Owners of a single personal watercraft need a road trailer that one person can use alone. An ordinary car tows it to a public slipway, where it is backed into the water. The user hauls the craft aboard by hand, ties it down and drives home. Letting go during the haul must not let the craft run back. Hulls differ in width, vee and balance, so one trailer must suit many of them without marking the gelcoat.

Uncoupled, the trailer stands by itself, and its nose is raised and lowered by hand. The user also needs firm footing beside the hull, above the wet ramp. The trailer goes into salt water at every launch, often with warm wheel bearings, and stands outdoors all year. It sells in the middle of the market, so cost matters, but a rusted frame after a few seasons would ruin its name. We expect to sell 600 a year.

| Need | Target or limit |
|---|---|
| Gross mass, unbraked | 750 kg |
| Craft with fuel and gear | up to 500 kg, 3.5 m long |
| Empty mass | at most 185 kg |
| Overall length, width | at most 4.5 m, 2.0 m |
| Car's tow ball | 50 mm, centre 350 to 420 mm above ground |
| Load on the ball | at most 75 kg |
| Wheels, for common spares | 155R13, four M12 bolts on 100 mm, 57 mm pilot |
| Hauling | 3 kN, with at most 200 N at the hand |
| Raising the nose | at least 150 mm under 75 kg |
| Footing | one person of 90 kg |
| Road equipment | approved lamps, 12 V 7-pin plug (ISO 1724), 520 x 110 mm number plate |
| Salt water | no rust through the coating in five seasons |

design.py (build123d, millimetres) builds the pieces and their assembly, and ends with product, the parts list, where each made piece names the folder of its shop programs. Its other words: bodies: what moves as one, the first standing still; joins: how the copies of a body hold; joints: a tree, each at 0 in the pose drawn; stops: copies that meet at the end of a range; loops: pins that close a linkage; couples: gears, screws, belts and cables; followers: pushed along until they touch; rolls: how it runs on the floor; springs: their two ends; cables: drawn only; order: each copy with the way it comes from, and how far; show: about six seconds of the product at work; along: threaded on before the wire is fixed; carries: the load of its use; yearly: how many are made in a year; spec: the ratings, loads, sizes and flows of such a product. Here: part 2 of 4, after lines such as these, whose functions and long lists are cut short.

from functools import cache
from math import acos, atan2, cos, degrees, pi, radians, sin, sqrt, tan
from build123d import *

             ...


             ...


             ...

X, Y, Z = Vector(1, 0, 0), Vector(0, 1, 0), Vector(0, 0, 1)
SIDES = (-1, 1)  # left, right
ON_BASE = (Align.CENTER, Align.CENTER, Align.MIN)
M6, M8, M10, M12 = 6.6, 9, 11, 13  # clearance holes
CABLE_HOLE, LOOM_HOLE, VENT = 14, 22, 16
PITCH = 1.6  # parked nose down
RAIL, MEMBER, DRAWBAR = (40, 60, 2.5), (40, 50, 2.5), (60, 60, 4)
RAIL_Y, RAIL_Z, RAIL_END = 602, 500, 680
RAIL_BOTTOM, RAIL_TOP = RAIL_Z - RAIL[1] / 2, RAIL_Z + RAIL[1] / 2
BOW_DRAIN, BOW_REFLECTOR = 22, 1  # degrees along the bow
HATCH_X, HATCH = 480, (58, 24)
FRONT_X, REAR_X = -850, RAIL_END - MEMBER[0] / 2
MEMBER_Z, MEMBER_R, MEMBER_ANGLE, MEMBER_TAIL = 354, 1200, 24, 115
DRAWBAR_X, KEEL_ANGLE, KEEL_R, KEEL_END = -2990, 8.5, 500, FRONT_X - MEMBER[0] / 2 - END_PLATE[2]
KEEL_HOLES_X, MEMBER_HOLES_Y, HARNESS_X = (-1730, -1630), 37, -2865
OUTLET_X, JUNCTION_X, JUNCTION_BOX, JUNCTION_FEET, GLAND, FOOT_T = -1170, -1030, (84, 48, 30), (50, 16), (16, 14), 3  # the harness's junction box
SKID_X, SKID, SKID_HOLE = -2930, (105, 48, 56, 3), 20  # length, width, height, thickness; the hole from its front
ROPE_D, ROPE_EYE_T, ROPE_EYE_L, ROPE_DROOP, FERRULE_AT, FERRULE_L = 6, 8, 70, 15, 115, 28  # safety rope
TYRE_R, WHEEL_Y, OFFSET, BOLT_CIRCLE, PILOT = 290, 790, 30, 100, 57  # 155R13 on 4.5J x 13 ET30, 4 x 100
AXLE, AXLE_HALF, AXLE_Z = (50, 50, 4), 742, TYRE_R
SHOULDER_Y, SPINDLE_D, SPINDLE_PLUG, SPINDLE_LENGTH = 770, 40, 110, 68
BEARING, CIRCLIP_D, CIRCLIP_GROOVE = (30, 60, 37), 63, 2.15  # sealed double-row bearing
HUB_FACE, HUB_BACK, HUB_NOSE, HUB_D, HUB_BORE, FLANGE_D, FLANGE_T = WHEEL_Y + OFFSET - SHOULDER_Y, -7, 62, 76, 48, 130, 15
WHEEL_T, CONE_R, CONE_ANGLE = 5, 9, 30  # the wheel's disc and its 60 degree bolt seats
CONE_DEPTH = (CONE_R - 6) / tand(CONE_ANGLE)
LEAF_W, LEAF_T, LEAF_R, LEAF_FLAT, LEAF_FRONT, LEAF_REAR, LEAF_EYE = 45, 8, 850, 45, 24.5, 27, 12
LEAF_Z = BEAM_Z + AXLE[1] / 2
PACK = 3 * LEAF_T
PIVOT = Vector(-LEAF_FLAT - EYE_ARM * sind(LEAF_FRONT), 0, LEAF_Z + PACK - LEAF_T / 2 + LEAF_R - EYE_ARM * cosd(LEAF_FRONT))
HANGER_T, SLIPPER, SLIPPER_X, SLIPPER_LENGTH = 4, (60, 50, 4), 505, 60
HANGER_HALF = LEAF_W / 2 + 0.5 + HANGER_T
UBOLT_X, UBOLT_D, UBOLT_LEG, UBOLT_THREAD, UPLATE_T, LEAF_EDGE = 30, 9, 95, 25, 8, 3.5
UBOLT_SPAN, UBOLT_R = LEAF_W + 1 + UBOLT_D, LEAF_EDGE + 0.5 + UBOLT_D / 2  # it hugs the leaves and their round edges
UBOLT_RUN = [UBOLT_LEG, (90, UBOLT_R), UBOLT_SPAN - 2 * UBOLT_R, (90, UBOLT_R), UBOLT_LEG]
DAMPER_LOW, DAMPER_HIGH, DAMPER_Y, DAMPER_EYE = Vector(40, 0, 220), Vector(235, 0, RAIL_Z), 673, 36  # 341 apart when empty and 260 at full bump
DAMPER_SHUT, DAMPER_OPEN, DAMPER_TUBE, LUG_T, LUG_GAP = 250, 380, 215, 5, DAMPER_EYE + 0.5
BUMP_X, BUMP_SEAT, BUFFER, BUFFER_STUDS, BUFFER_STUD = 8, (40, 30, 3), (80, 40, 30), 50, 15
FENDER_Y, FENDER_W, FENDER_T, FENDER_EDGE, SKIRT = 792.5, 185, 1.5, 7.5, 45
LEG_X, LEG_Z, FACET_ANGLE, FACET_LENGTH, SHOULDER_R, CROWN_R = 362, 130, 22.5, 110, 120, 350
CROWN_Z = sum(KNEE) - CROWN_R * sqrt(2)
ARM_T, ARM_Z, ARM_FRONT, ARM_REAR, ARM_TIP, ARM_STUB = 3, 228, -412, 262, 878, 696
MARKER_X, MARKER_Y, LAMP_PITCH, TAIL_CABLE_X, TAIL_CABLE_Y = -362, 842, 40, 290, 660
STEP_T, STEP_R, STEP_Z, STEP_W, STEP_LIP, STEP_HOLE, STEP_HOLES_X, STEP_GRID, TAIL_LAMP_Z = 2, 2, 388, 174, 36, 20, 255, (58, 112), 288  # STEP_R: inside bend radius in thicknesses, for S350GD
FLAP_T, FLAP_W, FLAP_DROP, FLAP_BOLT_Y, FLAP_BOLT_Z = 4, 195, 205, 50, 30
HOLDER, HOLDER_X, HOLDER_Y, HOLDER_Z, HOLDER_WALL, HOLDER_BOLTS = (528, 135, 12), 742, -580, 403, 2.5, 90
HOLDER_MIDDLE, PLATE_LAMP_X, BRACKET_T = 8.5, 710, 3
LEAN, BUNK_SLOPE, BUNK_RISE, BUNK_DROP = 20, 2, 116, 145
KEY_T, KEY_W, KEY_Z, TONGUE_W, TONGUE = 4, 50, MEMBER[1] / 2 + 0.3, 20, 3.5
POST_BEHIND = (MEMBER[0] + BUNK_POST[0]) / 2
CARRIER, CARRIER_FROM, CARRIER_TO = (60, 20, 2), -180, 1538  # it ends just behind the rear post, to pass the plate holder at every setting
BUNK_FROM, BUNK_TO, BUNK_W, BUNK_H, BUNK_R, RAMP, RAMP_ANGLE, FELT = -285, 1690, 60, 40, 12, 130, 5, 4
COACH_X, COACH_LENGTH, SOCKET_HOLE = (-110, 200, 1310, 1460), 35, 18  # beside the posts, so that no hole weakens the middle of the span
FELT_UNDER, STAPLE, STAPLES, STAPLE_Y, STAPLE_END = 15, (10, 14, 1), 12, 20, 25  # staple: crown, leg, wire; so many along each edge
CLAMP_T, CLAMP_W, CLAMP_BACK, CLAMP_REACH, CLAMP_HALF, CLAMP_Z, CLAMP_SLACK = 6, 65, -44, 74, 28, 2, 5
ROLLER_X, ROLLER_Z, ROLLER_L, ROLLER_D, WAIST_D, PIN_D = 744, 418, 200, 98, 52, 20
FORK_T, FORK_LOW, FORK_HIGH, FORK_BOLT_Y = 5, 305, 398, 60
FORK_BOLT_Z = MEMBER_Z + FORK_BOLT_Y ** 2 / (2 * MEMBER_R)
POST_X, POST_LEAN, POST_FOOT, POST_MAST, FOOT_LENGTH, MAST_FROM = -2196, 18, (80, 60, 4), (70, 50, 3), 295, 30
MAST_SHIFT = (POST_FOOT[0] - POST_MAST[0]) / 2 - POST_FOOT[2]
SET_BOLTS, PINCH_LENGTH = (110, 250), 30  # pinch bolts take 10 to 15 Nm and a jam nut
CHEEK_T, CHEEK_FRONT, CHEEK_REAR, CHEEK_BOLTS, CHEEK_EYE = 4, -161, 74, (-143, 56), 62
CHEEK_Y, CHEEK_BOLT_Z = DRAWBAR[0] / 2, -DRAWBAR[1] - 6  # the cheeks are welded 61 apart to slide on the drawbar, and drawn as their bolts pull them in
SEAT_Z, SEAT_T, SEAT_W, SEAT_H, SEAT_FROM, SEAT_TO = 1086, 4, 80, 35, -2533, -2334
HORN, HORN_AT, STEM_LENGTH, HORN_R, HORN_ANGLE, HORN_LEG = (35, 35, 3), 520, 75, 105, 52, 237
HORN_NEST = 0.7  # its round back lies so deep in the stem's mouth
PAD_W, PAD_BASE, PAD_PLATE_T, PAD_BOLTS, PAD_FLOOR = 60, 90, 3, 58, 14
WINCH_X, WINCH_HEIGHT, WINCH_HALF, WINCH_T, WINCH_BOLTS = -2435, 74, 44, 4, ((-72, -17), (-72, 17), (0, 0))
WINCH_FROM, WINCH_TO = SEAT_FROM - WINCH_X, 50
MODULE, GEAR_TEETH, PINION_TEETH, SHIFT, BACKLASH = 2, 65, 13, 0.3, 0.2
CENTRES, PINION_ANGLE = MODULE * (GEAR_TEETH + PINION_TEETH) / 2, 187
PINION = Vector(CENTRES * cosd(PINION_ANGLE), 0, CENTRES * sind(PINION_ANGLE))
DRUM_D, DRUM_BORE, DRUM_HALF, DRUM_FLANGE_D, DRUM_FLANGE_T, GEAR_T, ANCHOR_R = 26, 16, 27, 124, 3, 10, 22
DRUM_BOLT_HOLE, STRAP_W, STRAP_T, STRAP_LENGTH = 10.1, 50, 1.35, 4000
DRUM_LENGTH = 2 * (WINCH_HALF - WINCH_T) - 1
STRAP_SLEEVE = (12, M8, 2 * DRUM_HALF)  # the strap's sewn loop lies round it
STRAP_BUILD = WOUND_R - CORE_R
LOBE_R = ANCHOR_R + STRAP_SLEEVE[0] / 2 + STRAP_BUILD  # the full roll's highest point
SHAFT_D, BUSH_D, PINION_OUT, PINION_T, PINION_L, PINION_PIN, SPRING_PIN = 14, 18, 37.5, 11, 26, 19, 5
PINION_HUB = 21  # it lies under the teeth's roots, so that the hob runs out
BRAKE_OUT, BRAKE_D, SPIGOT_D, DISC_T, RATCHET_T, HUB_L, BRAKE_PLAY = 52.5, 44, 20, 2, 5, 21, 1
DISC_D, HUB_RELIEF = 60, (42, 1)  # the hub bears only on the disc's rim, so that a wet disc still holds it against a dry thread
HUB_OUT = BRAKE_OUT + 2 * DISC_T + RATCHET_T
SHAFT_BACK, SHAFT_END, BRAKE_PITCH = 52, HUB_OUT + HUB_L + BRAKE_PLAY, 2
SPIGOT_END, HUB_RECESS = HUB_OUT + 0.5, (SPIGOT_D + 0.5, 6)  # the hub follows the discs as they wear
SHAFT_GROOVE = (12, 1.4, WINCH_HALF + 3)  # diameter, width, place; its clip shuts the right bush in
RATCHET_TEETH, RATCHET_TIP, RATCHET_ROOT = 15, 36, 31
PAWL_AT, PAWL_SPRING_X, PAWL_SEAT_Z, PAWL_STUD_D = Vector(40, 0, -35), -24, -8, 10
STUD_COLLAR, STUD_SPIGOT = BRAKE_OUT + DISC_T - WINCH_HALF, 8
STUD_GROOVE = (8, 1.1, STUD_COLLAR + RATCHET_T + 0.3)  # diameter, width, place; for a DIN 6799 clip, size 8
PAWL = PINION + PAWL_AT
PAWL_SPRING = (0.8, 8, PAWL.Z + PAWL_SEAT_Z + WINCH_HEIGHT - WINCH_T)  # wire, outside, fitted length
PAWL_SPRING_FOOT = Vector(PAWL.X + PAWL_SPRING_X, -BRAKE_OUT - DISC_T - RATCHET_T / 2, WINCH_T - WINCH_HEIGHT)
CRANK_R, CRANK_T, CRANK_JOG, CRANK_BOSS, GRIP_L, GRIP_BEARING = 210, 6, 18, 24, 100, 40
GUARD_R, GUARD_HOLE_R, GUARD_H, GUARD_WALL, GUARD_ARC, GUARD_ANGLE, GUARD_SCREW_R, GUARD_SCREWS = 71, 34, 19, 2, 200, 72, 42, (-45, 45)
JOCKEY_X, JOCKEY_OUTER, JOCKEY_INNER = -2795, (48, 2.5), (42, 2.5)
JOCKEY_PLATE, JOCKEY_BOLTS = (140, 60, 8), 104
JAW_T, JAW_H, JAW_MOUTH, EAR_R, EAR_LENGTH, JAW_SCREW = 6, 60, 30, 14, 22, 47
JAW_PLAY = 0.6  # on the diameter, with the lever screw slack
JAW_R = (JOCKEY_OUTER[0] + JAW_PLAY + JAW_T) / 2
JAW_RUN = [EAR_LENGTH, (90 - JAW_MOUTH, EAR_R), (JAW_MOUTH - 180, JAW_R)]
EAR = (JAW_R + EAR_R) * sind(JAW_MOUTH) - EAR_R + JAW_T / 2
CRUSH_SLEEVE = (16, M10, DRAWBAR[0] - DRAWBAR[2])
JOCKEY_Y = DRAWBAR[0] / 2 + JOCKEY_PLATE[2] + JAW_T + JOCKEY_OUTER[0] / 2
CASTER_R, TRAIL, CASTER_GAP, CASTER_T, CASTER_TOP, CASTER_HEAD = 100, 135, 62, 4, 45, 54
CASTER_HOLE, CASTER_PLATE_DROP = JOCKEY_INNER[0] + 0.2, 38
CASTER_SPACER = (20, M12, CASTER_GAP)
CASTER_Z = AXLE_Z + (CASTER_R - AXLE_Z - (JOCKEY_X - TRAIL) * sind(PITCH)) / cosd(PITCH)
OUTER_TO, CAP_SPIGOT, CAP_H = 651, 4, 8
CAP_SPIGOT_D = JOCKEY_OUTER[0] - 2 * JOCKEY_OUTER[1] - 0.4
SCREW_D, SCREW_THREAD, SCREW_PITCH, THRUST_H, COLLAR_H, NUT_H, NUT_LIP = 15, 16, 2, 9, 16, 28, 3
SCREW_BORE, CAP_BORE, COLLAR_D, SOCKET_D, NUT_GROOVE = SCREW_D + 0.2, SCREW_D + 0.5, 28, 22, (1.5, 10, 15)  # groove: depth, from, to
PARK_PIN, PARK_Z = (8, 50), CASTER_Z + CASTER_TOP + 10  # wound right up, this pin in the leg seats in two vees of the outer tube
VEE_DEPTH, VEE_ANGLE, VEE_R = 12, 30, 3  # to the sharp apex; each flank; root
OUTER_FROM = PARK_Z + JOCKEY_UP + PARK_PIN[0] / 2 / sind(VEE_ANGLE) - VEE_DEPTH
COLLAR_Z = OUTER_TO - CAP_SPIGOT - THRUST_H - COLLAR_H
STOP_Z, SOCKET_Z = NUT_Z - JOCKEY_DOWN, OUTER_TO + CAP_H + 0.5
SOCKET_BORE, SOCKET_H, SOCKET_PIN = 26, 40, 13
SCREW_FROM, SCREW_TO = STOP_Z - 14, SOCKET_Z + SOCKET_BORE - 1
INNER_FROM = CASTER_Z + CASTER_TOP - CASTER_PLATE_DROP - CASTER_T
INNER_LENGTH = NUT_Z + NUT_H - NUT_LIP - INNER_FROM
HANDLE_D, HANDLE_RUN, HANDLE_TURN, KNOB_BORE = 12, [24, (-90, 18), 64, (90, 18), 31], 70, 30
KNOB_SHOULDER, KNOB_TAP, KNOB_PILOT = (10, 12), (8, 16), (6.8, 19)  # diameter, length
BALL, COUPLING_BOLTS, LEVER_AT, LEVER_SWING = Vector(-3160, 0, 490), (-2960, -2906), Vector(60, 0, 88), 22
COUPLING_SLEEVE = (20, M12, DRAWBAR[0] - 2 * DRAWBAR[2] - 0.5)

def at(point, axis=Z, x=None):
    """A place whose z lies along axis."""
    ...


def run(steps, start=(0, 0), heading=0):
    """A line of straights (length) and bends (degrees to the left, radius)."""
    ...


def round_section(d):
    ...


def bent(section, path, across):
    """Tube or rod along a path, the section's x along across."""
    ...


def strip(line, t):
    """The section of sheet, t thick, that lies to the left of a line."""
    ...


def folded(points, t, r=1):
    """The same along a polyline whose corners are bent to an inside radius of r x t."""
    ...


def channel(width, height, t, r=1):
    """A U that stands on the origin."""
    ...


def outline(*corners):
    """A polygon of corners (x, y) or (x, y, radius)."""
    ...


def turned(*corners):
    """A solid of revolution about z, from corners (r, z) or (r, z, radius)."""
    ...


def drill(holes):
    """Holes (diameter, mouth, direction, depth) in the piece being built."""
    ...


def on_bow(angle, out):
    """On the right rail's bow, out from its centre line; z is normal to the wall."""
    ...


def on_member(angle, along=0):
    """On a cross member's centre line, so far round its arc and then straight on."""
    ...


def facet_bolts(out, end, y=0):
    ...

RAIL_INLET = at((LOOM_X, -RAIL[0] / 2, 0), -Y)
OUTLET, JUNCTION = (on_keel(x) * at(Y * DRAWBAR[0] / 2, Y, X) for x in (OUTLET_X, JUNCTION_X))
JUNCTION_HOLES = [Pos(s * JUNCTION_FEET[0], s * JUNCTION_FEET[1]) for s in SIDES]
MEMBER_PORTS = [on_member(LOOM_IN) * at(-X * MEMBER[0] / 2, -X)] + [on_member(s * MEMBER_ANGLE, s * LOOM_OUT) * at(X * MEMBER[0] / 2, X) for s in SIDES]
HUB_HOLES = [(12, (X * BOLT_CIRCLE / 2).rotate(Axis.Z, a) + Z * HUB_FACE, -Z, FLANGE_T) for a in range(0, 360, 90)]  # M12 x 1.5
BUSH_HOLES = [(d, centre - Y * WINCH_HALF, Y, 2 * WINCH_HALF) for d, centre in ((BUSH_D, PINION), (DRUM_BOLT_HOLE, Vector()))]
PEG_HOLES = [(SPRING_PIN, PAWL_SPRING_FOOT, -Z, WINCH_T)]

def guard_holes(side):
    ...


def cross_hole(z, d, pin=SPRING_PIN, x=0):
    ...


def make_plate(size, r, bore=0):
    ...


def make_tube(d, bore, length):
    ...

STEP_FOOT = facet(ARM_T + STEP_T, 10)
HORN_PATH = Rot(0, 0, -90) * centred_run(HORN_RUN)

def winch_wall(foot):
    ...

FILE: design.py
def make_winch_frame():
    """Base and right wall; the pawl spring stands over a peg on a tab of the base."""
    base, edge = -WINCH_HEIGHT, -WINCH_HALF - 2
    with BuildPart() as part:
        with BuildSketch(Plane.YZ):
            add(folded([(edge, base), (WINCH_HALF, base), (WINCH_HALF, 54)], WINCH_T))
        extrude(amount=-WINCH_FROM, both=True)
        with BuildSketch(Plane.XZ):
            add(winch_wall(base))
        extrude(amount=-edge, both=True, mode=Mode.INTERSECT)
        with Locations((PAWL_SPRING_FOOT.X, edge, base)):
            Box(16, 19, WINCH_T, align=(Align.CENTER, Align.MAX, Align.MIN))
        drill(BUSH_HOLES + PEG_HOLES + guard_holes(1) + [(M10, (x, y, base), Z, WINCH_T) for x, y in WINCH_BOLTS])
    return part.part


def make_winch_cheek():  # the left wall is welded on, since a U so deep would hit the brake's punch
    with BuildPart() as part:
        with BuildSketch(Plane.XZ.offset(WINCH_HALF - WINCH_T)):
            add(winch_wall(WINCH_T - WINCH_HEIGHT))
        extrude(amount=WINCH_T)
        drill(BUSH_HOLES + guard_holes(-1) + [(STUD_SPIGOT + 0.2, PAWL - Y * WINCH_HALF, Y, WINCH_T)])
    return part.part


def gear_outline(teeth, shift):
    """Involute teeth of 20 degrees; one lies on +x."""
    pitch = MODULE * teeth / 2
    base, tip, root = pitch * cosd(20), pitch + MODULE * (1 + shift), pitch - MODULE * (1.25 - shift)
    def involute(r): return tan(acos(base / r)) - acos(base / r)
    half = (MODULE * (pi / 2 + 2 * shift * tand(20)) - BACKLASH / 2) / (2 * pitch) + involute(pitch)
    start = max(base, root)
    flank = [(r, degrees(half - involute(r))) for r in (start + (tip - start) * (k / 4) ** 1.5 for k in range(5))]
    with BuildSketch() as face:
        with BuildLine():
            for n in range(teeth):
                def polar(r, a): return (X * r).rotate(Axis.Z, a + 360 * n / teeth)
                for s in SIDES:
                    Spline([polar(r, s * a) for r, a in flank])
                    if start > root:
                        Line(polar(root, s * flank[0][1]), polar(start, s * flank[0][1]))
                Line(polar(tip, -flank[-1][1]), polar(tip, flank[-1][1]))
                Line(polar(root, flank[0][1]), polar(root, 360 / teeth - flank[0][1]))
        make_face()
    return face.sketch


GEAR_HOLES = [(8, (ANCHOR_R, 0, GEAR_T), -Z, GEAR_T)]  # M8


def make_drum_gear():
    with BuildPart() as part:
        with BuildSketch():
            add(gear_outline(GEAR_TEETH, -SHIFT))
            Circle(DRUM_D / 2 + 0.1, mode=Mode.SUBTRACT)
        extrude(amount=GEAR_T)
        drill(GEAR_HOLES)
    return part.part


def make_drum_flange():
    with BuildPart() as part:
        add(make_tube(DRUM_FLANGE_D, DRUM_D + 0.2, DRUM_FLANGE_T))
        drill([(M8, X * ANCHOR_R, Z, DRUM_FLANGE_T)])
    return part.part


def make_drum_tube():
    return make_tube(DRUM_D, DRUM_BORE, DRUM_LENGTH)


def make_strap_sleeve():
    return make_tube(*STRAP_SLEEVE)


def make_drum_bush():
    return make_tube(DRUM_BORE - 0.1, DRUM_BOLT_HOLE, 2 * (WINCH_HALF - WINCH_T))


PINION_HOLES = cross_hole(PINION_PIN, PINION_HUB)


def pinion_blank():
    tip = MODULE * (PINION_TEETH / 2 + 1 + SHIFT)
    return turned((SHAFT_D / 2, 0), (tip, 0), (tip, PINION_T), (PINION_HUB / 2, PINION_T, 0.5), (PINION_HUB / 2, PINION_L), (SHAFT_D / 2, PINION_L))


def make_pinion():
    with BuildPart() as part:
        add(pinion_blank())
        with BuildSketch():
            Circle(CENTRES)
            add(gear_outline(PINION_TEETH, SHIFT), mode=Mode.SUBTRACT)
        extrude(amount=PINION_T, mode=Mode.SUBTRACT)
        drill(PINION_HOLES)
    return part.part


SHAFT_HOLES = cross_hole(PINION_OUT - PINION_PIN, SHAFT_D)
SHAFT_TAP = (6, 20)  # M6, depth


def make_pinion_shaft():
    """Its flange is the brake's seat; the crank hub runs on its M14 thread."""
    r, back, spigot, (root, width, z) = SHAFT_D / 2 - 0.03, WINCH_HALF + 2.5, SPIGOT_END, SHAFT_GROOVE
    with BuildPart() as part:
        add(turned((0, -SHAFT_BACK), (r - 1, -SHAFT_BACK), (r, 1 - SHAFT_BACK), (r, -z - width), (root / 2, -z - width), (root / 2, -z), (r, -z),
                   (r, back, 0.5), (BRAKE_D / 2, back), (BRAKE_D / 2, BRAKE_OUT), (SPIGOT_D / 2, BRAKE_OUT, 0.5), (SPIGOT_D / 2, spigot),
                   (SHAFT_D / 2, spigot, 0.5), (SHAFT_D / 2, SHAFT_END - 1.3), (SHAFT_D / 2 - 1.3, SHAFT_END), (0, SHAFT_END)))
        drill(SHAFT_HOLES + [(SHAFT_TAP[0], Z * SHAFT_END, -Z, SHAFT_TAP[1])])
    return part.part


def make_friction_disc():
    return make_tube(DISC_D, SPIGOT_D + 1, DISC_T)

def make_ratchet_wheel():
    """Seen from the crank, the load turns it anticlockwise; one tooth's face lies on +x."""
    with BuildPart() as part:
        with BuildSketch():
            add(outline(*[tuple((X * r).rotate(Axis.Z, 360 * k / RATCHET_TEETH + a))[:2] for k in range(RATCHET_TEETH) for r, a in ((RATCHET_TIP, -2), (RATCHET_TIP, 0), (RATCHET_ROOT, 0))]))
            Circle(SPIGOT_D / 2 + 0.2, mode=Mode.SUBTRACT)
        extrude(amount=RATCHET_T)
    return part.part

def make_pawl():
    """Origin on its stud; the nib locates the spring."""
    tip, nose, nib = -PAWL_AT.X + 0.3, -RATCHET_ROOT - PAWL_AT.Z - 0.2, PAWL_SPRING_X
    with BuildPart() as part:
        with BuildSketch():
            add(outline((tip, nose), (tip, -3), (nib - 7, PAWL_SEAT_Z), (nib - 1.8, PAWL_SEAT_Z), (nib - 1.8, PAWL_SEAT_Z - 4), (nib + 1.8, PAWL_SEAT_Z - 4), (nib + 1.8, PAWL_SEAT_Z),
                        (0, PAWL_SEAT_Z), (0, 8), (tip + 14, -0.5, 6)))
            Circle(10)
            Circle(PAWL_STUD_D / 2 + 0.15, mode=Mode.SUBTRACT)
        extrude(amount=RATCHET_T)
    return part.part


def make_pawl_stud():
    """Origin on the wall's outside."""
    r, spigot, (root, width, z) = PAWL_STUD_D / 2, STUD_SPIGOT / 2, STUD_GROOVE
    return turned((0, -WINCH_T), (spigot, -WINCH_T), (spigot, 0), (7, 0), (7, STUD_COLLAR), (r, STUD_COLLAR), (r, z), (root / 2, z), (root / 2, z + width), (r, z + width),
                  (r, z + 3), (r - 0.5, z + 3.5), (0, z + 3.5))


def make_pawl_spring():
    wire, outside, length = PAWL_SPRING
    return make_tube(outside, outside - 2 * wire, length)


def make_crank_hub():
    """Tapped M14."""
    r, deep, land, relief = HUB_RECESS[0] / 2, HUB_RECESS[1], HUB_RELIEF[0] / 2, HUB_RELIEF[1]
    return turned((r, relief), (land, relief), (land, 0), (DISC_D / 2, 0), (DISC_D / 2, 7), (15, 7, 0.8), (15, HUB_L - CRANK_T), (CRANK_BOSS / 2, HUB_L - CRANK_T), (CRANK_BOSS / 2, HUB_L),
                  (SHAFT_D / 2, HUB_L), (SHAFT_D / 2, deep), (r, deep))


GRIP_HOLES = [(10, (CRANK_R, 0, CRANK_JOG + CRANK_T), -Z, CRANK_T)]  # M10


def make_winch_crank():
    with BuildPart() as part:
        with BuildSketch(Plane.XZ):
            add(folded([(-20, 0), (48, 0), (48 + CRANK_JOG / tand(30), CRANK_JOG), (CRANK_R + 14, CRANK_JOG)], CRANK_T))
        extrude(amount=20, both=True)
        with BuildSketch():
            Circle(19)
            with Locations((CRANK_R / 2, 0)):
                SlotCenterToCenter(CRANK_R, 24)
            Circle(CRANK_BOSS / 2 + 0.1, mode=Mode.SUBTRACT)
        extrude(amount=CRANK_JOG + CRANK_T, mode=Mode.INTERSECT)
        drill(GRIP_HOLES)
    return part.part


def make_crank_grip():
    """Spins on an ISO 7379 shoulder screw, 12 x 40."""
    seat = GRIP_BEARING - 0.5
    return turned((6.2, 0), (15, 0.3), (15, 3.5, 1.5), (10, 4, 2), (10.5, seat - 12, 20), (13, seat + 4, 20), (14, GRIP_L, 2), (10.7, GRIP_L + 0.2), (9.6, seat), (6.6, seat))


def make_drum_guard():
    inside = GUARD_R - GUARD_WALL
    with BuildPart() as part:
        with BuildSketch(Plane.XZ.rotated((0, 0, -GUARD_ARC / 2))):
            add(outline((GUARD_HOLE_R, 0), (inside - 0.3, 0, 1.5), (inside, GUARD_H - GUARD_WALL), (GUARD_R, GUARD_H - GUARD_WALL), (GUARD_R - 0.4, -GUARD_WALL, 4), (GUARD_HOLE_R, -GUARD_WALL)))
        revolve(axis=Axis.Z, revolution_arc=GUARD_ARC)
        drill([(4.5, (X * GUARD_SCREW_R).rotate(Axis.Z, a), -Z, GUARD_WALL) for a in GUARD_SCREWS])
    return part.part


# ---------------------------------------------------------------- jockey wheel

HANDLE_PATH = Plane.XZ * run(HANDLE_RUN, heading=90)
KNOB_AT = HANDLE_PATH @ 1 - Z * KNOB_BORE
PARK_HOLES = cross_hole(PARK_Z - INNER_FROM, JOCKEY_INNER[0], PARK_PIN[0])
JAW_PATH = run(JAW_RUN, (EAR - JAW_T / 2, (JAW_R + EAR_R) * cosd(JAW_MOUTH) + EAR_LENGTH), -90)
JAW_HOLES = [(M10, (EAR, JAW_SCREW, 0), -X, JAW_T)]


def make_jockey_plate():
    with BuildPart() as part:
        with BuildSketch():
            RectangleRounded(*JOCKEY_PLATE[:2], 8)
            with GridLocations(JOCKEY_BOLTS, 0, 2, 1):
                Circle(M10 / 2, mode=Mode.SUBTRACT)
        extrude(amount=JOCKEY_PLATE[2])
    return part.part


def make_crush_sleeve():
    return make_tube(*CRUSH_SLEEVE)


def make_coupling_sleeve():
    return make_tube(*COUPLING_SLEEVE)


def make_clamp_jaw():
    """Half of the split collar, with its ear toward +y; drawn slack. The pair is welded round a mandrel of its bore, and springs shut under 1.5 kN at the lever screw."""
    with BuildPart() as part:
        with BuildSketch(Plane(JAW_PATH @ 0, X, -Y)):
            Rectangle(JAW_T, JAW_H)
        sweep(path=JAW_PATH)
        drill(JAW_HOLES)
    return part.part


def make_jockey_outer_tube():
    d, wall = JOCKEY_OUTER
    with BuildPart() as part:
        add(make_tube(d, d - 2 * wall, OUTER_TO - OUTER_FROM))
        with BuildSketch(Plane.YZ):
            add(outline((0, VEE_DEPTH, VEE_R), *[(s * VEE_DEPTH * tand(VEE_ANGLE), 0) for s in SIDES]))
        extrude(amount=d, both=True, mode=Mode.SUBTRACT)
    return part.part


def make_jockey_inner_tube():
    d, wall = JOCKEY_INNER
    with BuildPart() as part:
        add(make_tube(d, d - 2 * wall, INNER_LENGTH))
        drill(PARK_HOLES)
    return part.part


def make_jockey_cap():
    r, bore, spigot = JOCKEY_OUTER[0] / 2, CAP_BORE / 2, CAP_SPIGOT_D / 2
    return turned((bore, -CAP_SPIGOT), (spigot, -CAP_SPIGOT), (spigot, 0), (r, 0), (r, CAP_H, 6), (bore, CAP_H))


SCREW_PINS = STOP_PIN_Z, COLLAR_PIN_Z, SOCKET_PIN_Z = STOP_Z - SPRING_PIN / 2, COLLAR_Z + COLLAR_H / 2, SOCKET_Z + SOCKET_PIN
SCREW_HOLES = [hole for z in SCREW_PINS for hole in cross_hole(z - SCREW_FROM, SCREW_THREAD)]
COLLAR_HOLES, SOCKET_HOLES = cross_hole(COLLAR_H / 2, COLLAR_D), cross_hole(SOCKET_PIN, SOCKET_D)
SCREW_THREADED = COLLAR_Z - SCREW_FROM


def make_jockey_screw():
    """Rolled thread M16."""
    with BuildPart() as part:
        Cylinder(SCREW_D / 2, SCREW_TO - SCREW_FROM, align=ON_BASE)
        Cylinder(SCREW_THREAD / 2, SCREW_THREADED, align=ON_BASE)
        drill(SCREW_HOLES)
    return part.part


def make_thrust_collar():
    with BuildPart() as part:
        add(make_tube(COLLAR_D, SCREW_BORE, COLLAR_H))
        drill(COLLAR_HOLES)
    return part.part


def make_jockey_nut():
    """Tapped M16; the tube is crimped into its groove."""
    r, lip, (deep, near, far) = JOCKEY_INNER[0] / 2 - JOCKEY_INNER[1], NUT_H - NUT_LIP, NUT_GROOVE
    return turned((SCREW_THREAD / 2, 0), (r - 1, 0), (r, 1), (r, near), (r - deep, near), (r - deep, far), (r, far), (r, lip),
                  (JOCKEY_INNER[0] / 2, lip), (JOCKEY_INNER[0] / 2, NUT_H), (SCREW_THREAD / 2, NUT_H))


def make_crank_socket():
    with BuildPart() as part:
        add(turned((0, 0), (SOCKET_D / 2, 0), (SOCKET_D / 2, SOCKET_BORE), (8, SOCKET_H), (0, SOCKET_H)))
        drill([(SCREW_BORE, (0, 0, 0), Z, SOCKET_BORE), (HANDLE_D + 0.2, (0, 0, 0), Z, SOCKET_H), *SOCKET_HOLES])
    return part.part


def make_jockey_crank():
    with BuildPart() as part:
        add(bent(round_section(HANDLE_D), HANDLE_PATH, Y))
        drill([(d, HANDLE_PATH @ 1, -Z, depth) for d, depth in (KNOB_TAP, KNOB_PILOT)])
    return part.part


def make_jockey_knob():
    """Rests on the crank's end and spins on an ISO 7379 shoulder screw, 10 x 12; its skirt ends level with that seat."""
    rod, pin, seat, head, top = HANDLE_D / 2 + 0.15, KNOB_SHOULDER[0] / 2 + 0.15, KNOB_BORE, KNOB_BORE + KNOB_SHOULDER[1] - 0.5, KNOB_BORE + 24
    return turned((rod + 0.3, 0), (9, 0), (9.4, head - 4), (11.6, head - 2), (11.8, top - 3.5, 1.5), (20.5, top - 3.5, 7), (21.5, seat), (25, seat), (25, seat + 2.5), (24, top, 10),
                  (9, top, 1), (8.6, head), (pin + 0.12, head), (pin, seat), (rod, seat))


def make_caster_fork():
    """Origin on its top, on the jockey's axis."""
    half, head = CASTER_GAP / 2 + CASTER_T, CASTER_HEAD / 2
    with BuildPart() as part:
        with BuildSketch(Plane(X * -2 * TRAIL, -Y, X)):
            add(channel(2 * half, 2 * CASTER_TOP, CASTER_T))
        extrude(amount=3 * TRAIL)
        with BuildSketch(Plane.XZ):
            add(outline((head, 0), (-head, 0), (-head, -14, 4), (-TRAIL - 20, 16 - CASTER_TOP, 16), (-TRAIL - 20, -22 - CASTER_TOP, 16), (head, -48, 12)))
            with Locations((-TRAIL, -CASTER_TOP)):
                Circle(12.5 / 2, mode=Mode.SUBTRACT)
        extrude(amount=half, both=True, mode=Mode.INTERSECT)
        drill([(CASTER_HOLE, (0, 0, 0), -Z, CASTER_T)])
    return part.part


def make_caster_plate():
    """Closes the fork's head from below, so that the tube is held at two levels."""
    with BuildPart() as part:
        with BuildSketch():
            RectangleRounded(CASTER_HEAD, CASTER_GAP - 0.2, 2)
            Circle(CASTER_HOLE / 2, mode=Mode.SUBTRACT)
        extrude(amount=CASTER_T)
    return part.part


def make_caster_spacer():
    return make_tube(*CASTER_SPACER)


# ---------------------------------------------------------------- bought parts

HEXAGON = {6: (10, 4, 5.2, 7), 8: (13, 5.3, 6.8, 9.2), 10: (16, 6.4, 8.4, 11.4), 12: (18, 7.5, 10.8, 14.4), 20: (30, 12.5, 18, 24)}  # flats, head, nut, lock nut


def hexagon(flats, height):
    with BuildPart() as part:
        with BuildSketch():
            RegularPolygon(flats / 2, 6, major_radius=False)
        extrude(amount=height)
    return part.part


@cache
def make_bolt(d, length):
    with BuildPart() as part:
        add(hexagon(*HEXAGON[d][:2]))
        with Locations(-length * Z):
            Cylinder(d / 2, length, align=ON_BASE)
    return part.part


@cache
def make_screw(d, length, head, height):
    """A button or pan head with its recess."""
    with BuildPart() as part:
        add(turned((0, -length), (d / 2, -length), (d / 2, 0), (head / 2, 0), (head / 2, height, 0.8 * height), (0, height)))
        with BuildSketch(Plane.XY.offset(height)):
            RegularPolygon(d / 3, 6)
        extrude(amount=-height / 2, mode=Mode.SUBTRACT)
    return part.part


@cache
def make_nut(d, lock=True):
    flats, _, height, locked = HEXAGON[d]
    with BuildPart() as part:
        add(hexagon(flats, height))
        if lock:
            Cylinder(0.46 * flats, locked, align=ON_BASE)
        Hole(d / 2)
    return part.part


@cache
def make_thin_nut(d):
    with BuildPart() as part:
        add(hexagon(HEXAGON[d][0], d / 2))
        Hole(d / 2)
    return part.part


def make_wheel_bolt():
    """Origin where its cone leaves the wheel."""
    with BuildPart() as part:
        add(turned((0, -CONE_DEPTH - 20), (6, -CONE_DEPTH - 20), (6, -CONE_DEPTH), (CONE_R + 3 * tand(CONE_ANGLE), 3), (0, 3)))
        add(Pos(0, 0, 3) * hexagon(17, 10))
    return part.part


def make_spring_pin(length, d=SPRING_PIN):
    """As it sits in its hole; free, it is 0.3 to 0.5 larger."""
    with BuildPart() as part:
        Cylinder(d / 2, length)
        Hole(0.3 * d)
    return part.part


def make_shoulder_screw(d, length, thread, threaded, head, height):
    return turned((0, -threaded), (thread / 2, -threaded), (thread / 2, 0), (d / 2, 0), (d / 2, length), (head / 2, length), (head / 2, length + height), (0, length + height))


UBOLT_PATH = Plane.YZ * run(UBOLT_RUN, (UBOLT_SPAN / 2, UBOLT_D / 2 - UBOLT_R - UBOLT_LEG), 90)


def make_u_bolt():
    with BuildPart() as part:
        add(bent(round_section(UBOLT_D), UBOLT_PATH, X))
        with Locations(UBOLT_PATH @ 0, UBOLT_PATH @ 1):
            Cylinder(10 / 2, UBOLT_THREAD, align=ON_BASE)  # M10
    return part.part


def make_staple():
    """Origin on its crown, which is driven flush."""
    crown, leg, wire = STAPLE
    with BuildPart() as part:
        Box(crown, wire, leg, align=ON_BASE)
        with Locations(Z * wire):
            Box(crown - 2 * wire, wire, leg, align=ON_BASE, mode=Mode.SUBTRACT)
    return part.part


def make_bump_stop():
    with BuildPart() as part:
        with BuildSketch():
            RectangleRounded(*BUFFER[:2], 8)
        extrude(amount=-BUFFER[2], taper=5)
        with GridLocations(BUFFER_STUDS, 0, 2, 1):
            Cylinder(8 / 2, BUFFER_STUD, align=ON_BASE)  # M8
    return part.part


def make_rope_eye():
    """The terminal that is swaged on the safety rope; the rope leaves toward +x."""
    with BuildPart() as part:
        with BuildSketch():
            Circle(13)
            Rectangle(ROPE_EYE_L / 2, 12, align=(Align.MIN, Align.CENTER))
            Circle(10.5 / 2, mode=Mode.SUBTRACT)
        extrude(amount=ROPE_EYE_T)
        with Locations(at((ROPE_EYE_L, 0, ROPE_EYE_T / 2), -X)):
            Cylinder(6.5, ROPE_EYE_L - SKID_HOLE - 8, align=ON_BASE)
    return part.part


def make_rope_ferrule():
    with BuildPart() as part:
        with BuildSketch():
            SlotCenterToCenter(ROPE_D, 2 * ROPE_D)
            SlotCenterToCenter(ROPE_D, ROPE_D, mode=Mode.SUBTRACT)
        extrude(amount=FERRULE_L)
    return part.part


def make_junction_box():
    """With a gland at each end; the terminals are inside."""
    with BuildPart() as part:
        add(make_plate(JUNCTION_BOX, 5))
        with Locations(Z * JUNCTION_BOX[2] / 2):
            Cylinder(GLAND[0] / 2, JUNCTION_BOX[0] + 2 * GLAND[1], rotation=(0, 90, 0))
        with BuildSketch():
            with Locations(JUNCTION_HOLES):
                RectangleRounded(22, 14, 3)
                Circle(5.5 / 2, mode=Mode.SUBTRACT)
        extrude(amount=FOOT_T)
    return part.part


def make_grommet(wall, hole=CABLE_HOLE):
    r = hole / 2
    return turned((r - 3, 2), (r + 3, 2, 1), (r + 3, 0), (r, 0), (r, -wall), (r + 1.2, -wall), (r - 0.5, -wall - 3), (r - 3, -wall - 3))


def make_hatch_plug():
    with BuildPart() as part:
        with BuildSketch():
            SlotOverall(HATCH[0] + 5, HATCH[1] + 5)
        extrude(amount=1.5)
        with BuildSketch():
            SlotOverall(*HATCH)
        extrude(amount=-RAIL[2])
        with BuildSketch(Plane.XY.offset(-RAIL[2])):
            SlotOverall(HATCH[0] + 3, HATCH[1] + 3)
        extrude(amount=-2)
    return part.part


def make_bearing_ring(seat):
    """The inner or outer ring of the wheel bearing; the land between the rows holds them together."""
    width, gap = BEARING[2], 0.03 if seat > BEARING[0] else -0.03
    return turned((seat / 2, 0, 1.5), *[(r + gap, z) for r, z in ((21, 0), (21, 14 + gap), (18, 14 + gap), (18, 23 - gap), (21, 23 - gap), (21, width))], (seat / 2, width, 1.5))


def make_circlip(d, bore, t, gap):
    """A circlip or an E-clip, as a plain open ring."""
    with BuildPart() as part:
        add(make_tube(d, bore, t))
        Box(d, gap, 3 * t, align=(Align.MIN, Align.CENTER, Align.CENTER), mode=Mode.SUBTRACT)
    return part.part


RIM_SEAT = [(182, 60), (182, 57), (167, 57), (165, 55), (165, 34), (148, 24), (148, -8), (165, -30), (165, -55), (167, -57), (182, -57), (182, -60)]


def make_wheel():
    with BuildPart() as part:
        add(turned(*RIM_SEAT, (164, -60, 3), (162, -31, 8), (145, -9, 8), (145, 16), (141, 16), (139, 32, 8), (104, 42, 10), (92, 57, 6), (80, 57, 6), (68, OFFSET, 6), (PILOT / 2, OFFSET, 2),
                   (PILOT / 2, OFFSET + WHEEL_T), (65, OFFSET + WHEEL_T, 4), (77, 61, 8), (94, 61, 8), (106, 46, 8), (142, 36, 8), (145, 26), (162, 36, 5), (163, 60, 4)))
        with PolarLocations(123, 18):
            Hole(12, 70)
        with Locations(Z * (OFFSET + WHEEL_T)):
            with PolarLocations(BOLT_CIRCLE / 2, 4):
                CounterSinkHole(M12 / 2, CONE_R, WHEEL_T, 2 * CONE_ANGLE)
        with Locations(at((156, 0, 30), (-1, 0, 2))):
            Cylinder(4, 32, align=ON_BASE)  # valve
    return part.part


def make_tyre():
    half = [(167, 57), (182, 57), (186, 66, 4), (228, 81, 70), (TYRE_R - 4, 64, 16), (TYRE_R, 36), (TYRE_R - 7, 35), (TYRE_R - 7, 29), (TYRE_R, 28), (TYRE_R, 4), (TYRE_R - 7, 3)]
    with BuildPart() as part:
        add(turned((165, -40), (165, -55), *[(c[0], -c[1], *c[2:]) for c in half], *reversed(half), (165, 55), (165, 40), (178, 46), (228, 68), (272, 52), (272, -52), (228, -68), (178, -46)))
        with BuildSketch(Plane.XY.offset(42), Plane.XY.offset(-82)):
            with PolarLocations(TYRE_R - 3, 56, 180 / 56):
                Rectangle(14, 6)
        extrude(amount=40, mode=Mode.SUBTRACT)
    return part.part


def make_hub_cap():
    """Thin sheet that springs into the hub."""
    r, t = HUB_BORE / 2 + 0.1, 0.8
    return turned((r - t, -7), (r - 0.4, -7), (r, -5), (r, 0), (r + 3, 0), (r + 3, t), (r, t), (r, 16, 7), (0, 17), (0, 17 - t), (r - t, 16 - t, 6))

def make_leaf_spring():
    """Three leaves, drawn with the trailer empty; origin on the axle's seat."""
    tail, crest = 80, RAIL_BOTTOM - SLIPPER[2] - LEAF_Z
    reach = LEAF_R + LEAF_T / 2
    straight = (crest - LEAF_T - (PACK - LEAF_T) - (reach + tail) * (1 - cosd(LEAF_REAR))) / sind(LEAF_REAR)
    with BuildPart() as part:
        with BuildSketch(Plane.XZ):
            for k, (front, rear) in enumerate(((LEAF_FRONT, LEAF_REAR), (18, 21), (6, 13)), 1):
                r = reach + (k - 1) * LEAF_T
                start = (-LEAF_FLAT - r * sind(front), PACK - k * LEAF_T + r * (1 - cosd(front)))
                add(strip(run([(front, r), 2 * LEAF_FLAT, (rear, r)] + [straight, (-LEAF_REAR - 18, tail)] * (k == 1), start, -front), LEAF_T))
        extrude(amount=LEAF_W / 2, both=True)
        fillet(part.edges().filter_by(Axis.X).filter_by_position(Axis.Z, PACK - 0.1, PACK + 0.1), LEAF_EDGE)
        with BuildSketch(Plane.XZ):
            with Locations((PIVOT.X, PIVOT.Z - LEAF_Z)):
                Circle(LEAF_EYE + LEAF_T - 0.5)
                Circle(12.2 / 2, mode=Mode.SUBTRACT)
        extrude(amount=LEAF_W / 2, both=True)
        with Locations(Pos(-LEAF_FLAT, 0, PACK + LEAF_R - LEAF_T / 2) * Rot(0, 16.5, 0) * Pos(0, 0, -reach)):
            Box(20, LEAF_W + 6, 2 * LEAF_T + 6)  # rebound clip
        with Locations(-6 * Z):
            Cylinder(6, PACK + 14, align=ON_BASE)  # centre bolt
    return part.part


def make_damper_half(*corners):
    with BuildPart() as part:
        add(turned(*corners))
        Cylinder(14, DAMPER_EYE - 0.4, rotation=(0, 90, 0))
        drill([(16.2, -X * DAMPER_EYE / 2, X, DAMPER_EYE)])
    return part.part


def make_damper_tube():
    return make_damper_half((0, 10), (9, 10), (17, 26, 3), (17, DAMPER_TUBE, 2), (5.1, DAMPER_TUBE), (5.1, 28), (0, 28))


def make_damper_rod():
    return make_damper_half((0, 10), (9, 10), (9, 22), (16, 24), (16, 30), (5, 30), (5, DAMPER_SHUT - 28), (0, DAMPER_SHUT - 28))


def make_coupling_body():
    """Origin at the ball's centre."""
    start, end, top, half = DRAWBAR_X - BALL.X - 50, COUPLING_BOLTS[1] - BALL.X + 20, RAIL_TOP - BALL.Z, DRAWBAR[0] / 2
    with BuildPart() as part:
        for wall, mode in ((4, Mode.ADD), (0, Mode.SUBTRACT)):
            for x, y, z in ((8, 20, 19), (start, half, top)):
                with BuildSketch(Plane.YZ.offset(x)):
                    add(outline((-y - wall, wall - 24), (y + wall, wall - 24), (y + wall, z + wall, 5 + wall), (-y - wall, z + wall, 5 + wall)))
            loft(ruled=True, mode=mode)
            with BuildSketch(Plane.YZ.offset(start)):
                add(outline((-half - wall, wall - 24), (half + wall, wall - 24), (half + wall, top + wall, 5 + wall), (-half - wall, top + wall, 5 + wall)))
            extrude(amount=end - start, mode=mode)
            add(turned((0, wall - 28), (29 + wall, wall - 28), (25.2 + wall, -16), (25.2 + wall, 25.2 + wall, 25 + wall), (0, 25.2 + wall)), mode=mode)
            if wall:
                with Locations(LEVER_AT - Z * 28):
                    Box(26, 24, 80)
        with Locations(LEVER_AT - Z * 28):
            Box(44, 16, 100, mode=Mode.SUBTRACT)
        with Locations(LEVER_AT):
            add(make_coupling_lever(), mode=Mode.SUBTRACT)  # the slot's end stops the keeper
        with Locations(LEVER_AT):
            Cylinder(4, 24, rotation=(90, 0, 0))
        drill([(M12, (x - BALL.X, half + 4, RAIL_Z - BALL.Z), -Y, 2 * half + 8) for x in COUPLING_BOLTS])
    return part.part


def make_coupling_lever():
    """Handle and keeper, modelled shut and placed open; origin on the pivot. The spring and the latch that keeps it open are inside the unit."""
    with BuildPart() as part:
        with BuildSketch(Plane.XZ):
            add(outline((-12, 12, 5), (-10, -10), (-33, -86), (-38, -101), (-22, -104, 5), (8, -14, 6), (40, -8), (40, 12)))
            Circle(4.1, mode=Mode.SUBTRACT)
            with Locations((-5, 8.5)):
                Circle(1.5, mode=Mode.SUBTRACT)  # for the catch's peg
        extrude(amount=7.5, both=True)
        with BuildSketch(Plane.XZ):
            add(outline((24, 14), (24, -8), (140, 0, 10), (150, -10, 4), (172, -8, 8), (172, 20, 10)))
        extrude(amount=13, both=True)
    return part.part


def make_coupling_catch():
    with BuildPart() as part:
        with BuildSketch(Plane.XZ):
            add(outline((-42, -8, 5), (-16, -8), (-16, 4), (4, 8), (4, 20, 4), (-42, 20, 8)))
        extrude(amount=7.8, both=True)
        add(make_coupling_lever(), mode=Mode.SUBTRACT)
    return part.part


LAMP_INSERTS = [(6, (s * LAMP_PITCH / 2, 0, 0), Z, 10.5) for s in SIDES]  # M6


def make_tail_lamp():
    with BuildPart() as part:
        with BuildSketch():
            RegularPolygon(104, 3, rotation=90)
            fillet(vertices(), 6)
        extrude(amount=14)
        chamfer(part.edges().group_by(Axis.Z)[-1], 4)
        with BuildSketch(Plane.XY.offset(14)):
            with Locations((0, -38)):
                SlotOverall(136, 11)
            with Locations((0, 18)):
                SlotOverall(70, 12, rotation=90)
        extrude(amount=3)
        drill(LAMP_INSERTS)
    return part.part


def make_marker_stalk():
    with BuildPart() as part:
        with BuildSketch(Plane.XZ):
            add(outline((-28, 0), (28, 0), (24, 50, 20), (20, 108, 8), (-20, 108, 8), (-24, 50, 20)))
        extrude(amount=11, both=True)
        with Locations([(0, -11, z) for z in (20, 34, 48)]):
            Cylinder(3, 44, rotation=(0, 90, 0))
        drill(LAMP_INSERTS)
    return part.part


def make_marker_lens():
    with BuildPart() as part:
        with BuildSketch(Plane.XZ.offset(-11)):
            with Locations((0, 78)):
                RectangleRounded(40, 58, 8)
        extrude(amount=-24)
        fillet(part.edges().group_by(Axis.Y)[-1], 5)
    return part.part


def make_plate_lamp():
    with BuildPart() as part:
        with BuildSketch(Plane.YZ):
            add(outline((-22, 0), (28, 0), (28, 11), (66, 11), (66, 72, 45), (-4, 72, 10)))
        extrude(amount=48, both=True)
        fillet(part.edges().filter_by(lambda e: abs(e.center().X) > 1 and e.center().Z > 30), 4)
        drill(LAMP_INSERTS)
    return part.part


def make_reflector():
    with BuildPart() as part:
        with BuildSketch():
            RectangleRounded(86, 36, 3)
        extrude(amount=7, taper=10)
    return part.part


def make_plug():
    """ISO 1724, 7 pins; hangs from its cable."""
    with BuildPart() as part:
        add(turned((0, 0), (7, 0), (9, -25), (19, -55, 15), (21, -105), (18, -105), (18, -125), (16, -125), (16, -106), (0, -106)))
        with Locations((0, -22, -88)):
            Box(14, 14, 36)
    return part.part


def make_strap():
    """Wound right in: an egg-shaped roll round the drum's tube and the anchor's sleeve."""
    with BuildPart() as part:
        with BuildSketch():
            Circle(DRUM_D / 2 + STRAP_BUILD)
            with Locations((ANCHOR_R, 0)):
                Circle(LOBE_R - ANCHOR_R)
            make_hull()
        extrude(amount=STRAP_W)
        drill([(DRUM_D, (0, 0, 0), Z, STRAP_W), (STRAP_SLEEVE[0] - 0.5, X * ANCHOR_R, Z, STRAP_W)])
    return part.part


def make_hook():
    with BuildPart() as part:
        with Locations(-34 * Z):
            Torus(20, 5.5, rotation=(0, 90, 0))
        with Locations(-12 * Z):
            Box(8, 24, 12, align=ON_BASE)
    return part.part


def make_caster_tyre():
    return turned((48, -22), (CASTER_R - 12, -27, 12), (CASTER_R, -18, 12), (CASTER_R, 18, 12), (CASTER_R - 12, 27, 12), (48, 22))


def make_caster_wheel():
    half = [(10.2, 30), (17, 30), (18, 6, 3), (43, 6, 3), (44, 22), (48, 22)]
    return turned(*half, *[(c[0], -c[1], *c[2:]) for c in reversed(half)])


def make_toggle_screw():
    with BuildPart() as part:
        add(turned((0, -35), (5, -35), (5, 0), (10, 0), (10, 16), (0, 16)))
        add(bent(round_section(8), Plane.XZ * run([30, (-80, 20), 50], (0, 14), 90), Y))
    return part.part


# ---------------------------------------------------------------- places

PARKED = Pos(0, 0, AXLE_Z) * Rot(0, -PITCH, 0) * Pos(0, 0, -AXLE_Z)
RAILS = [Pos(0, s * RAIL_Y, RAIL_Z) * Rot(90 - 90 * s, 0, 0) for s in SIDES]
STUBS = [at((0, s * SHOULDER_Y, AXLE_Z), s * Y, X.rotate(Axis.Y, -10)) for s in SIDES]
WHEELS = [p * Pos(0, 0, WHEEL_Y - SHOULDER_Y) for p in STUBS]
SEATS = [Pos(0, s * RAIL_Y, LEAF_Z) for s in SIDES]
DAMPER_WAY = (DAMPER_HIGH - DAMPER_LOW).normalized()
FENDERS = [Pos(0, s * FENDER_Y, AXLE_Z) for s in SIDES]
TAIL_LAMPS = [p * at((STEP_FOOT[0], 0, TAIL_LAMP_Z), X, Y) for p in FENDERS]
MARKERS = [at((MARKER_X, s * MARKER_Y, AXLE_Z + ARM_Z), Z, Y) for s in SIDES]
PLATE_LAMP = at((PLATE_LAMP_X, HOLDER_Y, RAIL_BOTTOM), Z, -Y)
FRONT_CLAMPS, REAR_CLAMPS = ([Pos(x, 0, MEMBER_Z) * on_member(s * LEAN) for s in SIDES] for x in (FRONT_X, REAR_X))
CLAMPS = FRONT_CLAMPS + REAR_CLAMPS
CARRIERS = [p * Pos(POST_BEHIND, 0, BUNK_RISE) * Rot(0, BUNK_SLOPE, 0) for p in FRONT_CLAMPS]
CORES = [p * Pos(0, 0, CARRIER[1] + FELT) for p in CARRIERS]
ROLLER = at((ROLLER_X, 0, ROLLER_Z), Y, X)
POST = Pos(POST_X, 0, RAIL_TOP) * Rot(0, -POST_LEAN, 0)
STEM = POST * Pos(MAST_SHIFT + POST_MAST[0] / 2, 0, HORN_AT)
HORN_PLACE = STEM * Pos(STEM_LENGTH - HORN_NEST + HORN[0] / 2, 0, 0)
HORN_ENDS = [(HORN_PATH @ k, (HORN_PATH % k) * (2 * k - 1)) for k in (1, 0)]
PAD_PLATES = [HORN_PLACE * at(end - ahead * PAD_W / 4, ahead.cross(Z) * s, ahead) * Pos(0, 0, HORN[0] / 2) * Rot(0, 0, -s * POST_LEAN * sind(HORN_ANGLE)) for s, (end, ahead) in zip(SIDES, HORN_ENDS)]
WINCH = Pos(WINCH_X, 0, SEAT_Z + WINCH_HEIGHT)
DRUM = WINCH * at((0, 0, 0), -Y, PINION)
SHAFT = WINCH * at(PINION, -Y, -Z)
PAWL_PLACE = WINCH * at(PAWL, -Y, X)
CRANK = SHAFT * Pos(0, 0, HUB_OUT + HUB_L - CRANK_T)
GRIP = CRANK * Pos(CRANK_R, 0, CRANK_JOG + CRANK_T)
JOCKEY = Pos(JOCKEY_X, JOCKEY_Y, 0)
JAWS = JOCKEY * Pos(0, JAW_PLAY / 2, RAIL_Z)
HANDLE = JOCKEY * Pos(0, 0, SOCKET_Z + SOCKET_BORE + 1) * Rot(0, 0, HANDLE_TURN)
KNOB = HANDLE * Pos(KNOB_AT)
CASTER = JOCKEY * at((-TRAIL, 0, CASTER_Z), -Y, X)
LEVER = Pos(BALL + LEVER_AT) * Rot(0, -LEVER_SWING, 0)
PLUG_AT = Vector(-3045, -60, 455)
ROPE_EYE = at((SKID_X - SKID[0] / 2 + SKID_HOLE, -SKID[1] / 2, RAIL_BOTTOM - SKID[2] / 2), -Y, (-X).rotate(Axis.Y, -ROPE_DROOP))
BUMP_STOPS = [Pos(BUMP_X, s * RAIL_Y, RAIL_BOTTOM - BUMP_SEAT[1]) for s in SIDES]


def behind(places, grip):
    """Where the nuts of bolts at these places stand."""
    return [p * Pos(0, 0, -grip) * Rot(180, 0, 0) for p in places]


def inside(places, *steps):
    """Each step taken from each place."""
    return [p * step for p in places for step in steps]


def up(z):
    return Pos(0, 0, z)


EYE_BOLTS = [at(PIVOT + Y * s * (RAIL_Y + HANGER_HALF), s * Y) for s in SIDES]
UBOLT_NUTS = inside(SEATS, *[at((a * UBOLT_X, b * UBOLT_SPAN / 2, -AXLE[1] - UPLATE_T), -Z, Y) for a in SIDES for b in SIDES])
BUFFER_NUTS = inside(BUMP_STOPS, *[Pos(s * BUFFER_STUDS / 2, 0, BUMP_SEAT[2]) for s in SIDES])
DAMPER_LOW_BOLTS = [at(DAMPER_LOW + Y * s * (DAMPER_Y + LUG_GAP / 2 + LUG_T), s * Y) for s in SIDES]
DAMPER_HIGH_BOLTS = [at(DAMPER_HIGH + Y * s * (DAMPER_Y + DAMPER_EYE / 2), s * Y) for s in SIDES]
WHEEL_BOLTS = inside(STUBS, *[Pos(mouth + Z * WHEEL_T) for _, mouth, _, _ in HUB_HOLES])
FRONT_SCREWS = behind(inside(FENDERS, *facet_bolts(0, -1)), FENDER_T)
STEP_SCREWS = inside(FENDERS, *facet_bolts(ARM_T + STEP_T, 1))
FLAP_SCREWS = inside(FENDERS, *[at((LEG_X, s * FLAP_BOLT_Y, FLAP_BOLT_Z), X) for s in SIDES])
HOLDER_SCREWS = [at((HOLDER_X + HOLDER_WALL + 1.6, HOLDER_Y + s * HOLDER_BOLTS / 2, HOLDER_Z), X) for s in SIDES]
BODY_SCREWS = FRONT_SCREWS + STEP_SCREWS + FLAP_SCREWS + HOLDER_SCREWS
BODY_WASHERS = behind(FLAP_SCREWS, FENDER_T + FLAP_T) + inside(HOLDER_SCREWS, up(-1.6))
BODY_NUTS = (behind(FRONT_SCREWS, FENDER_T + ARM_T) + behind(STEP_SCREWS, STEP_T + ARM_T + FENDER_T) + behind(FLAP_SCREWS, FENDER_T + FLAP_T + 1.6)
             + behind(HOLDER_SCREWS, 1.6 + HOLDER_WALL + BRACKET_T))
INSERTS = [Pos(mouth) for _, mouth, _, _ in LAMP_INSERTS]
LAMP_SCREWS = behind(inside(TAIL_LAMPS, *INSERTS), STEP_T) + behind(inside(MARKERS + [PLATE_LAMP], *INSERTS), ARM_T)
REFLECTORS = inside(RAILS, on_bow(BOW_REFLECTOR, RAIL[0] / 2)) + [at((0, s * (FENDER_Y + FENDER_W / 2), AXLE_Z + CROWN_Z + CROWN_R - 28), s * Y, X) for s in SIDES]
RAIL_GROMMETS = inside(RAILS, *[at((x, RAIL[0] / 2, 0), Y) for x in (MARKER_X, TAIL_CABLE_X)])
PLATE_GROMMETS = [Pos(TAIL_CABLE_X, s * TAIL_CABLE_Y, AXLE_Z + ARM_Z) for s in SIDES]
DRAWBAR_GROMMETS = [Pos(HARNESS_X, 0, RAIL_TOP), up(RAIL_Z) * OUTLET]
LOOM_GROMMETS = inside([Pos(FRONT_X, 0, MEMBER_Z)], *MEMBER_PORTS) + inside(RAILS, RAIL_INLET)
BOX = up(RAIL_Z) * JUNCTION
BOX_SCREWS = inside([BOX * up(FOOT_T)], *JUNCTION_HOLES)
STAPLE_PITCH = (BUNK_TO - BUNK_FROM - 2 * STAPLE_END) / (STAPLES - 1)
STAPLE_PLACES = inside(CORES, *[Pos(BUNK_FROM + STAPLE_END + k * STAPLE_PITCH, s * STAPLE_Y, -FELT) for k in range(STAPLES) for s in SIDES])
COACH_SCREWS = inside(CARRIERS, *[at((x, 0, CARRIER[1] - CARRIER[2]), -Z) for x in COACH_X])
SET_NUTS = [POST * at((-POST_FOOT[0] / 2, 0, z), -X) for z in SET_BOLTS]
WELD_NUTS = inside(CLAMPS, at((CLAMP_BACK + CLAMP_T, 0, CLAMP_Z), X)) + SET_NUTS
JAM_NUTS = inside(CLAMPS, at((CLAMP_BACK, 0, CLAMP_Z), -X)) + inside(SET_NUTS, up(HEXAGON[10][2]))
PINCH_BOLTS = inside(CLAMPS, at((-MEMBER[0] / 2 - KEY_T - PINCH_LENGTH, 0, CLAMP_Z), -X)) + [POST * at((MAST_SHIFT - POST_MAST[0] / 2 - PINCH_LENGTH, 0, z), -X) for z in SET_BOLTS]
FORK_WASHERS = [at((RAIL_END + FORK_T, s * FORK_BOLT_Y, FORK_BOLT_Z), X) for s in SIDES]
FORK_BOLTS = inside(FORK_WASHERS, up(2))

POST_BOLTS = [at((POST_X + x, -CHEEK_Y - CHEEK_T, RAIL_TOP + CHEEK_BOLT_Z), -Y) for x in CHEEK_BOLTS]
PAD_BOLT_PLACES = inside(PAD_PLATES, *[Pos(0, s * PAD_BOLTS / 2, PAD_PLATE_T + PAD_FLOOR + 1.6) for s in SIDES])
SEAT_BOLTS = [Pos(WINCH_X + x, y, SEAT_Z + WINCH_T) for x, y in WINCH_BOLTS]
GUARDS = [WINCH * at(Y * s * WINCH_HALF, -s * Y, X.rotate(Axis.Y, -GUARD_ANGLE)) for s in SIDES]
GUARD_SCREW_PLACES = [WINCH * at(mouth - along * GUARD_WALL, -along) for _, mouth, along, _ in guard_holes(-1) + guard_holes(1)]
BUSHES = [WINCH * at(PINION + Y * s * WINCH_HALF, s * Y) for s in SIDES]
PINION_PLACE = WINCH * at(PINION - Y * PINION_OUT, Y, (-PINION).rotate(Axis.Y, 180 / PINION_TEETH))
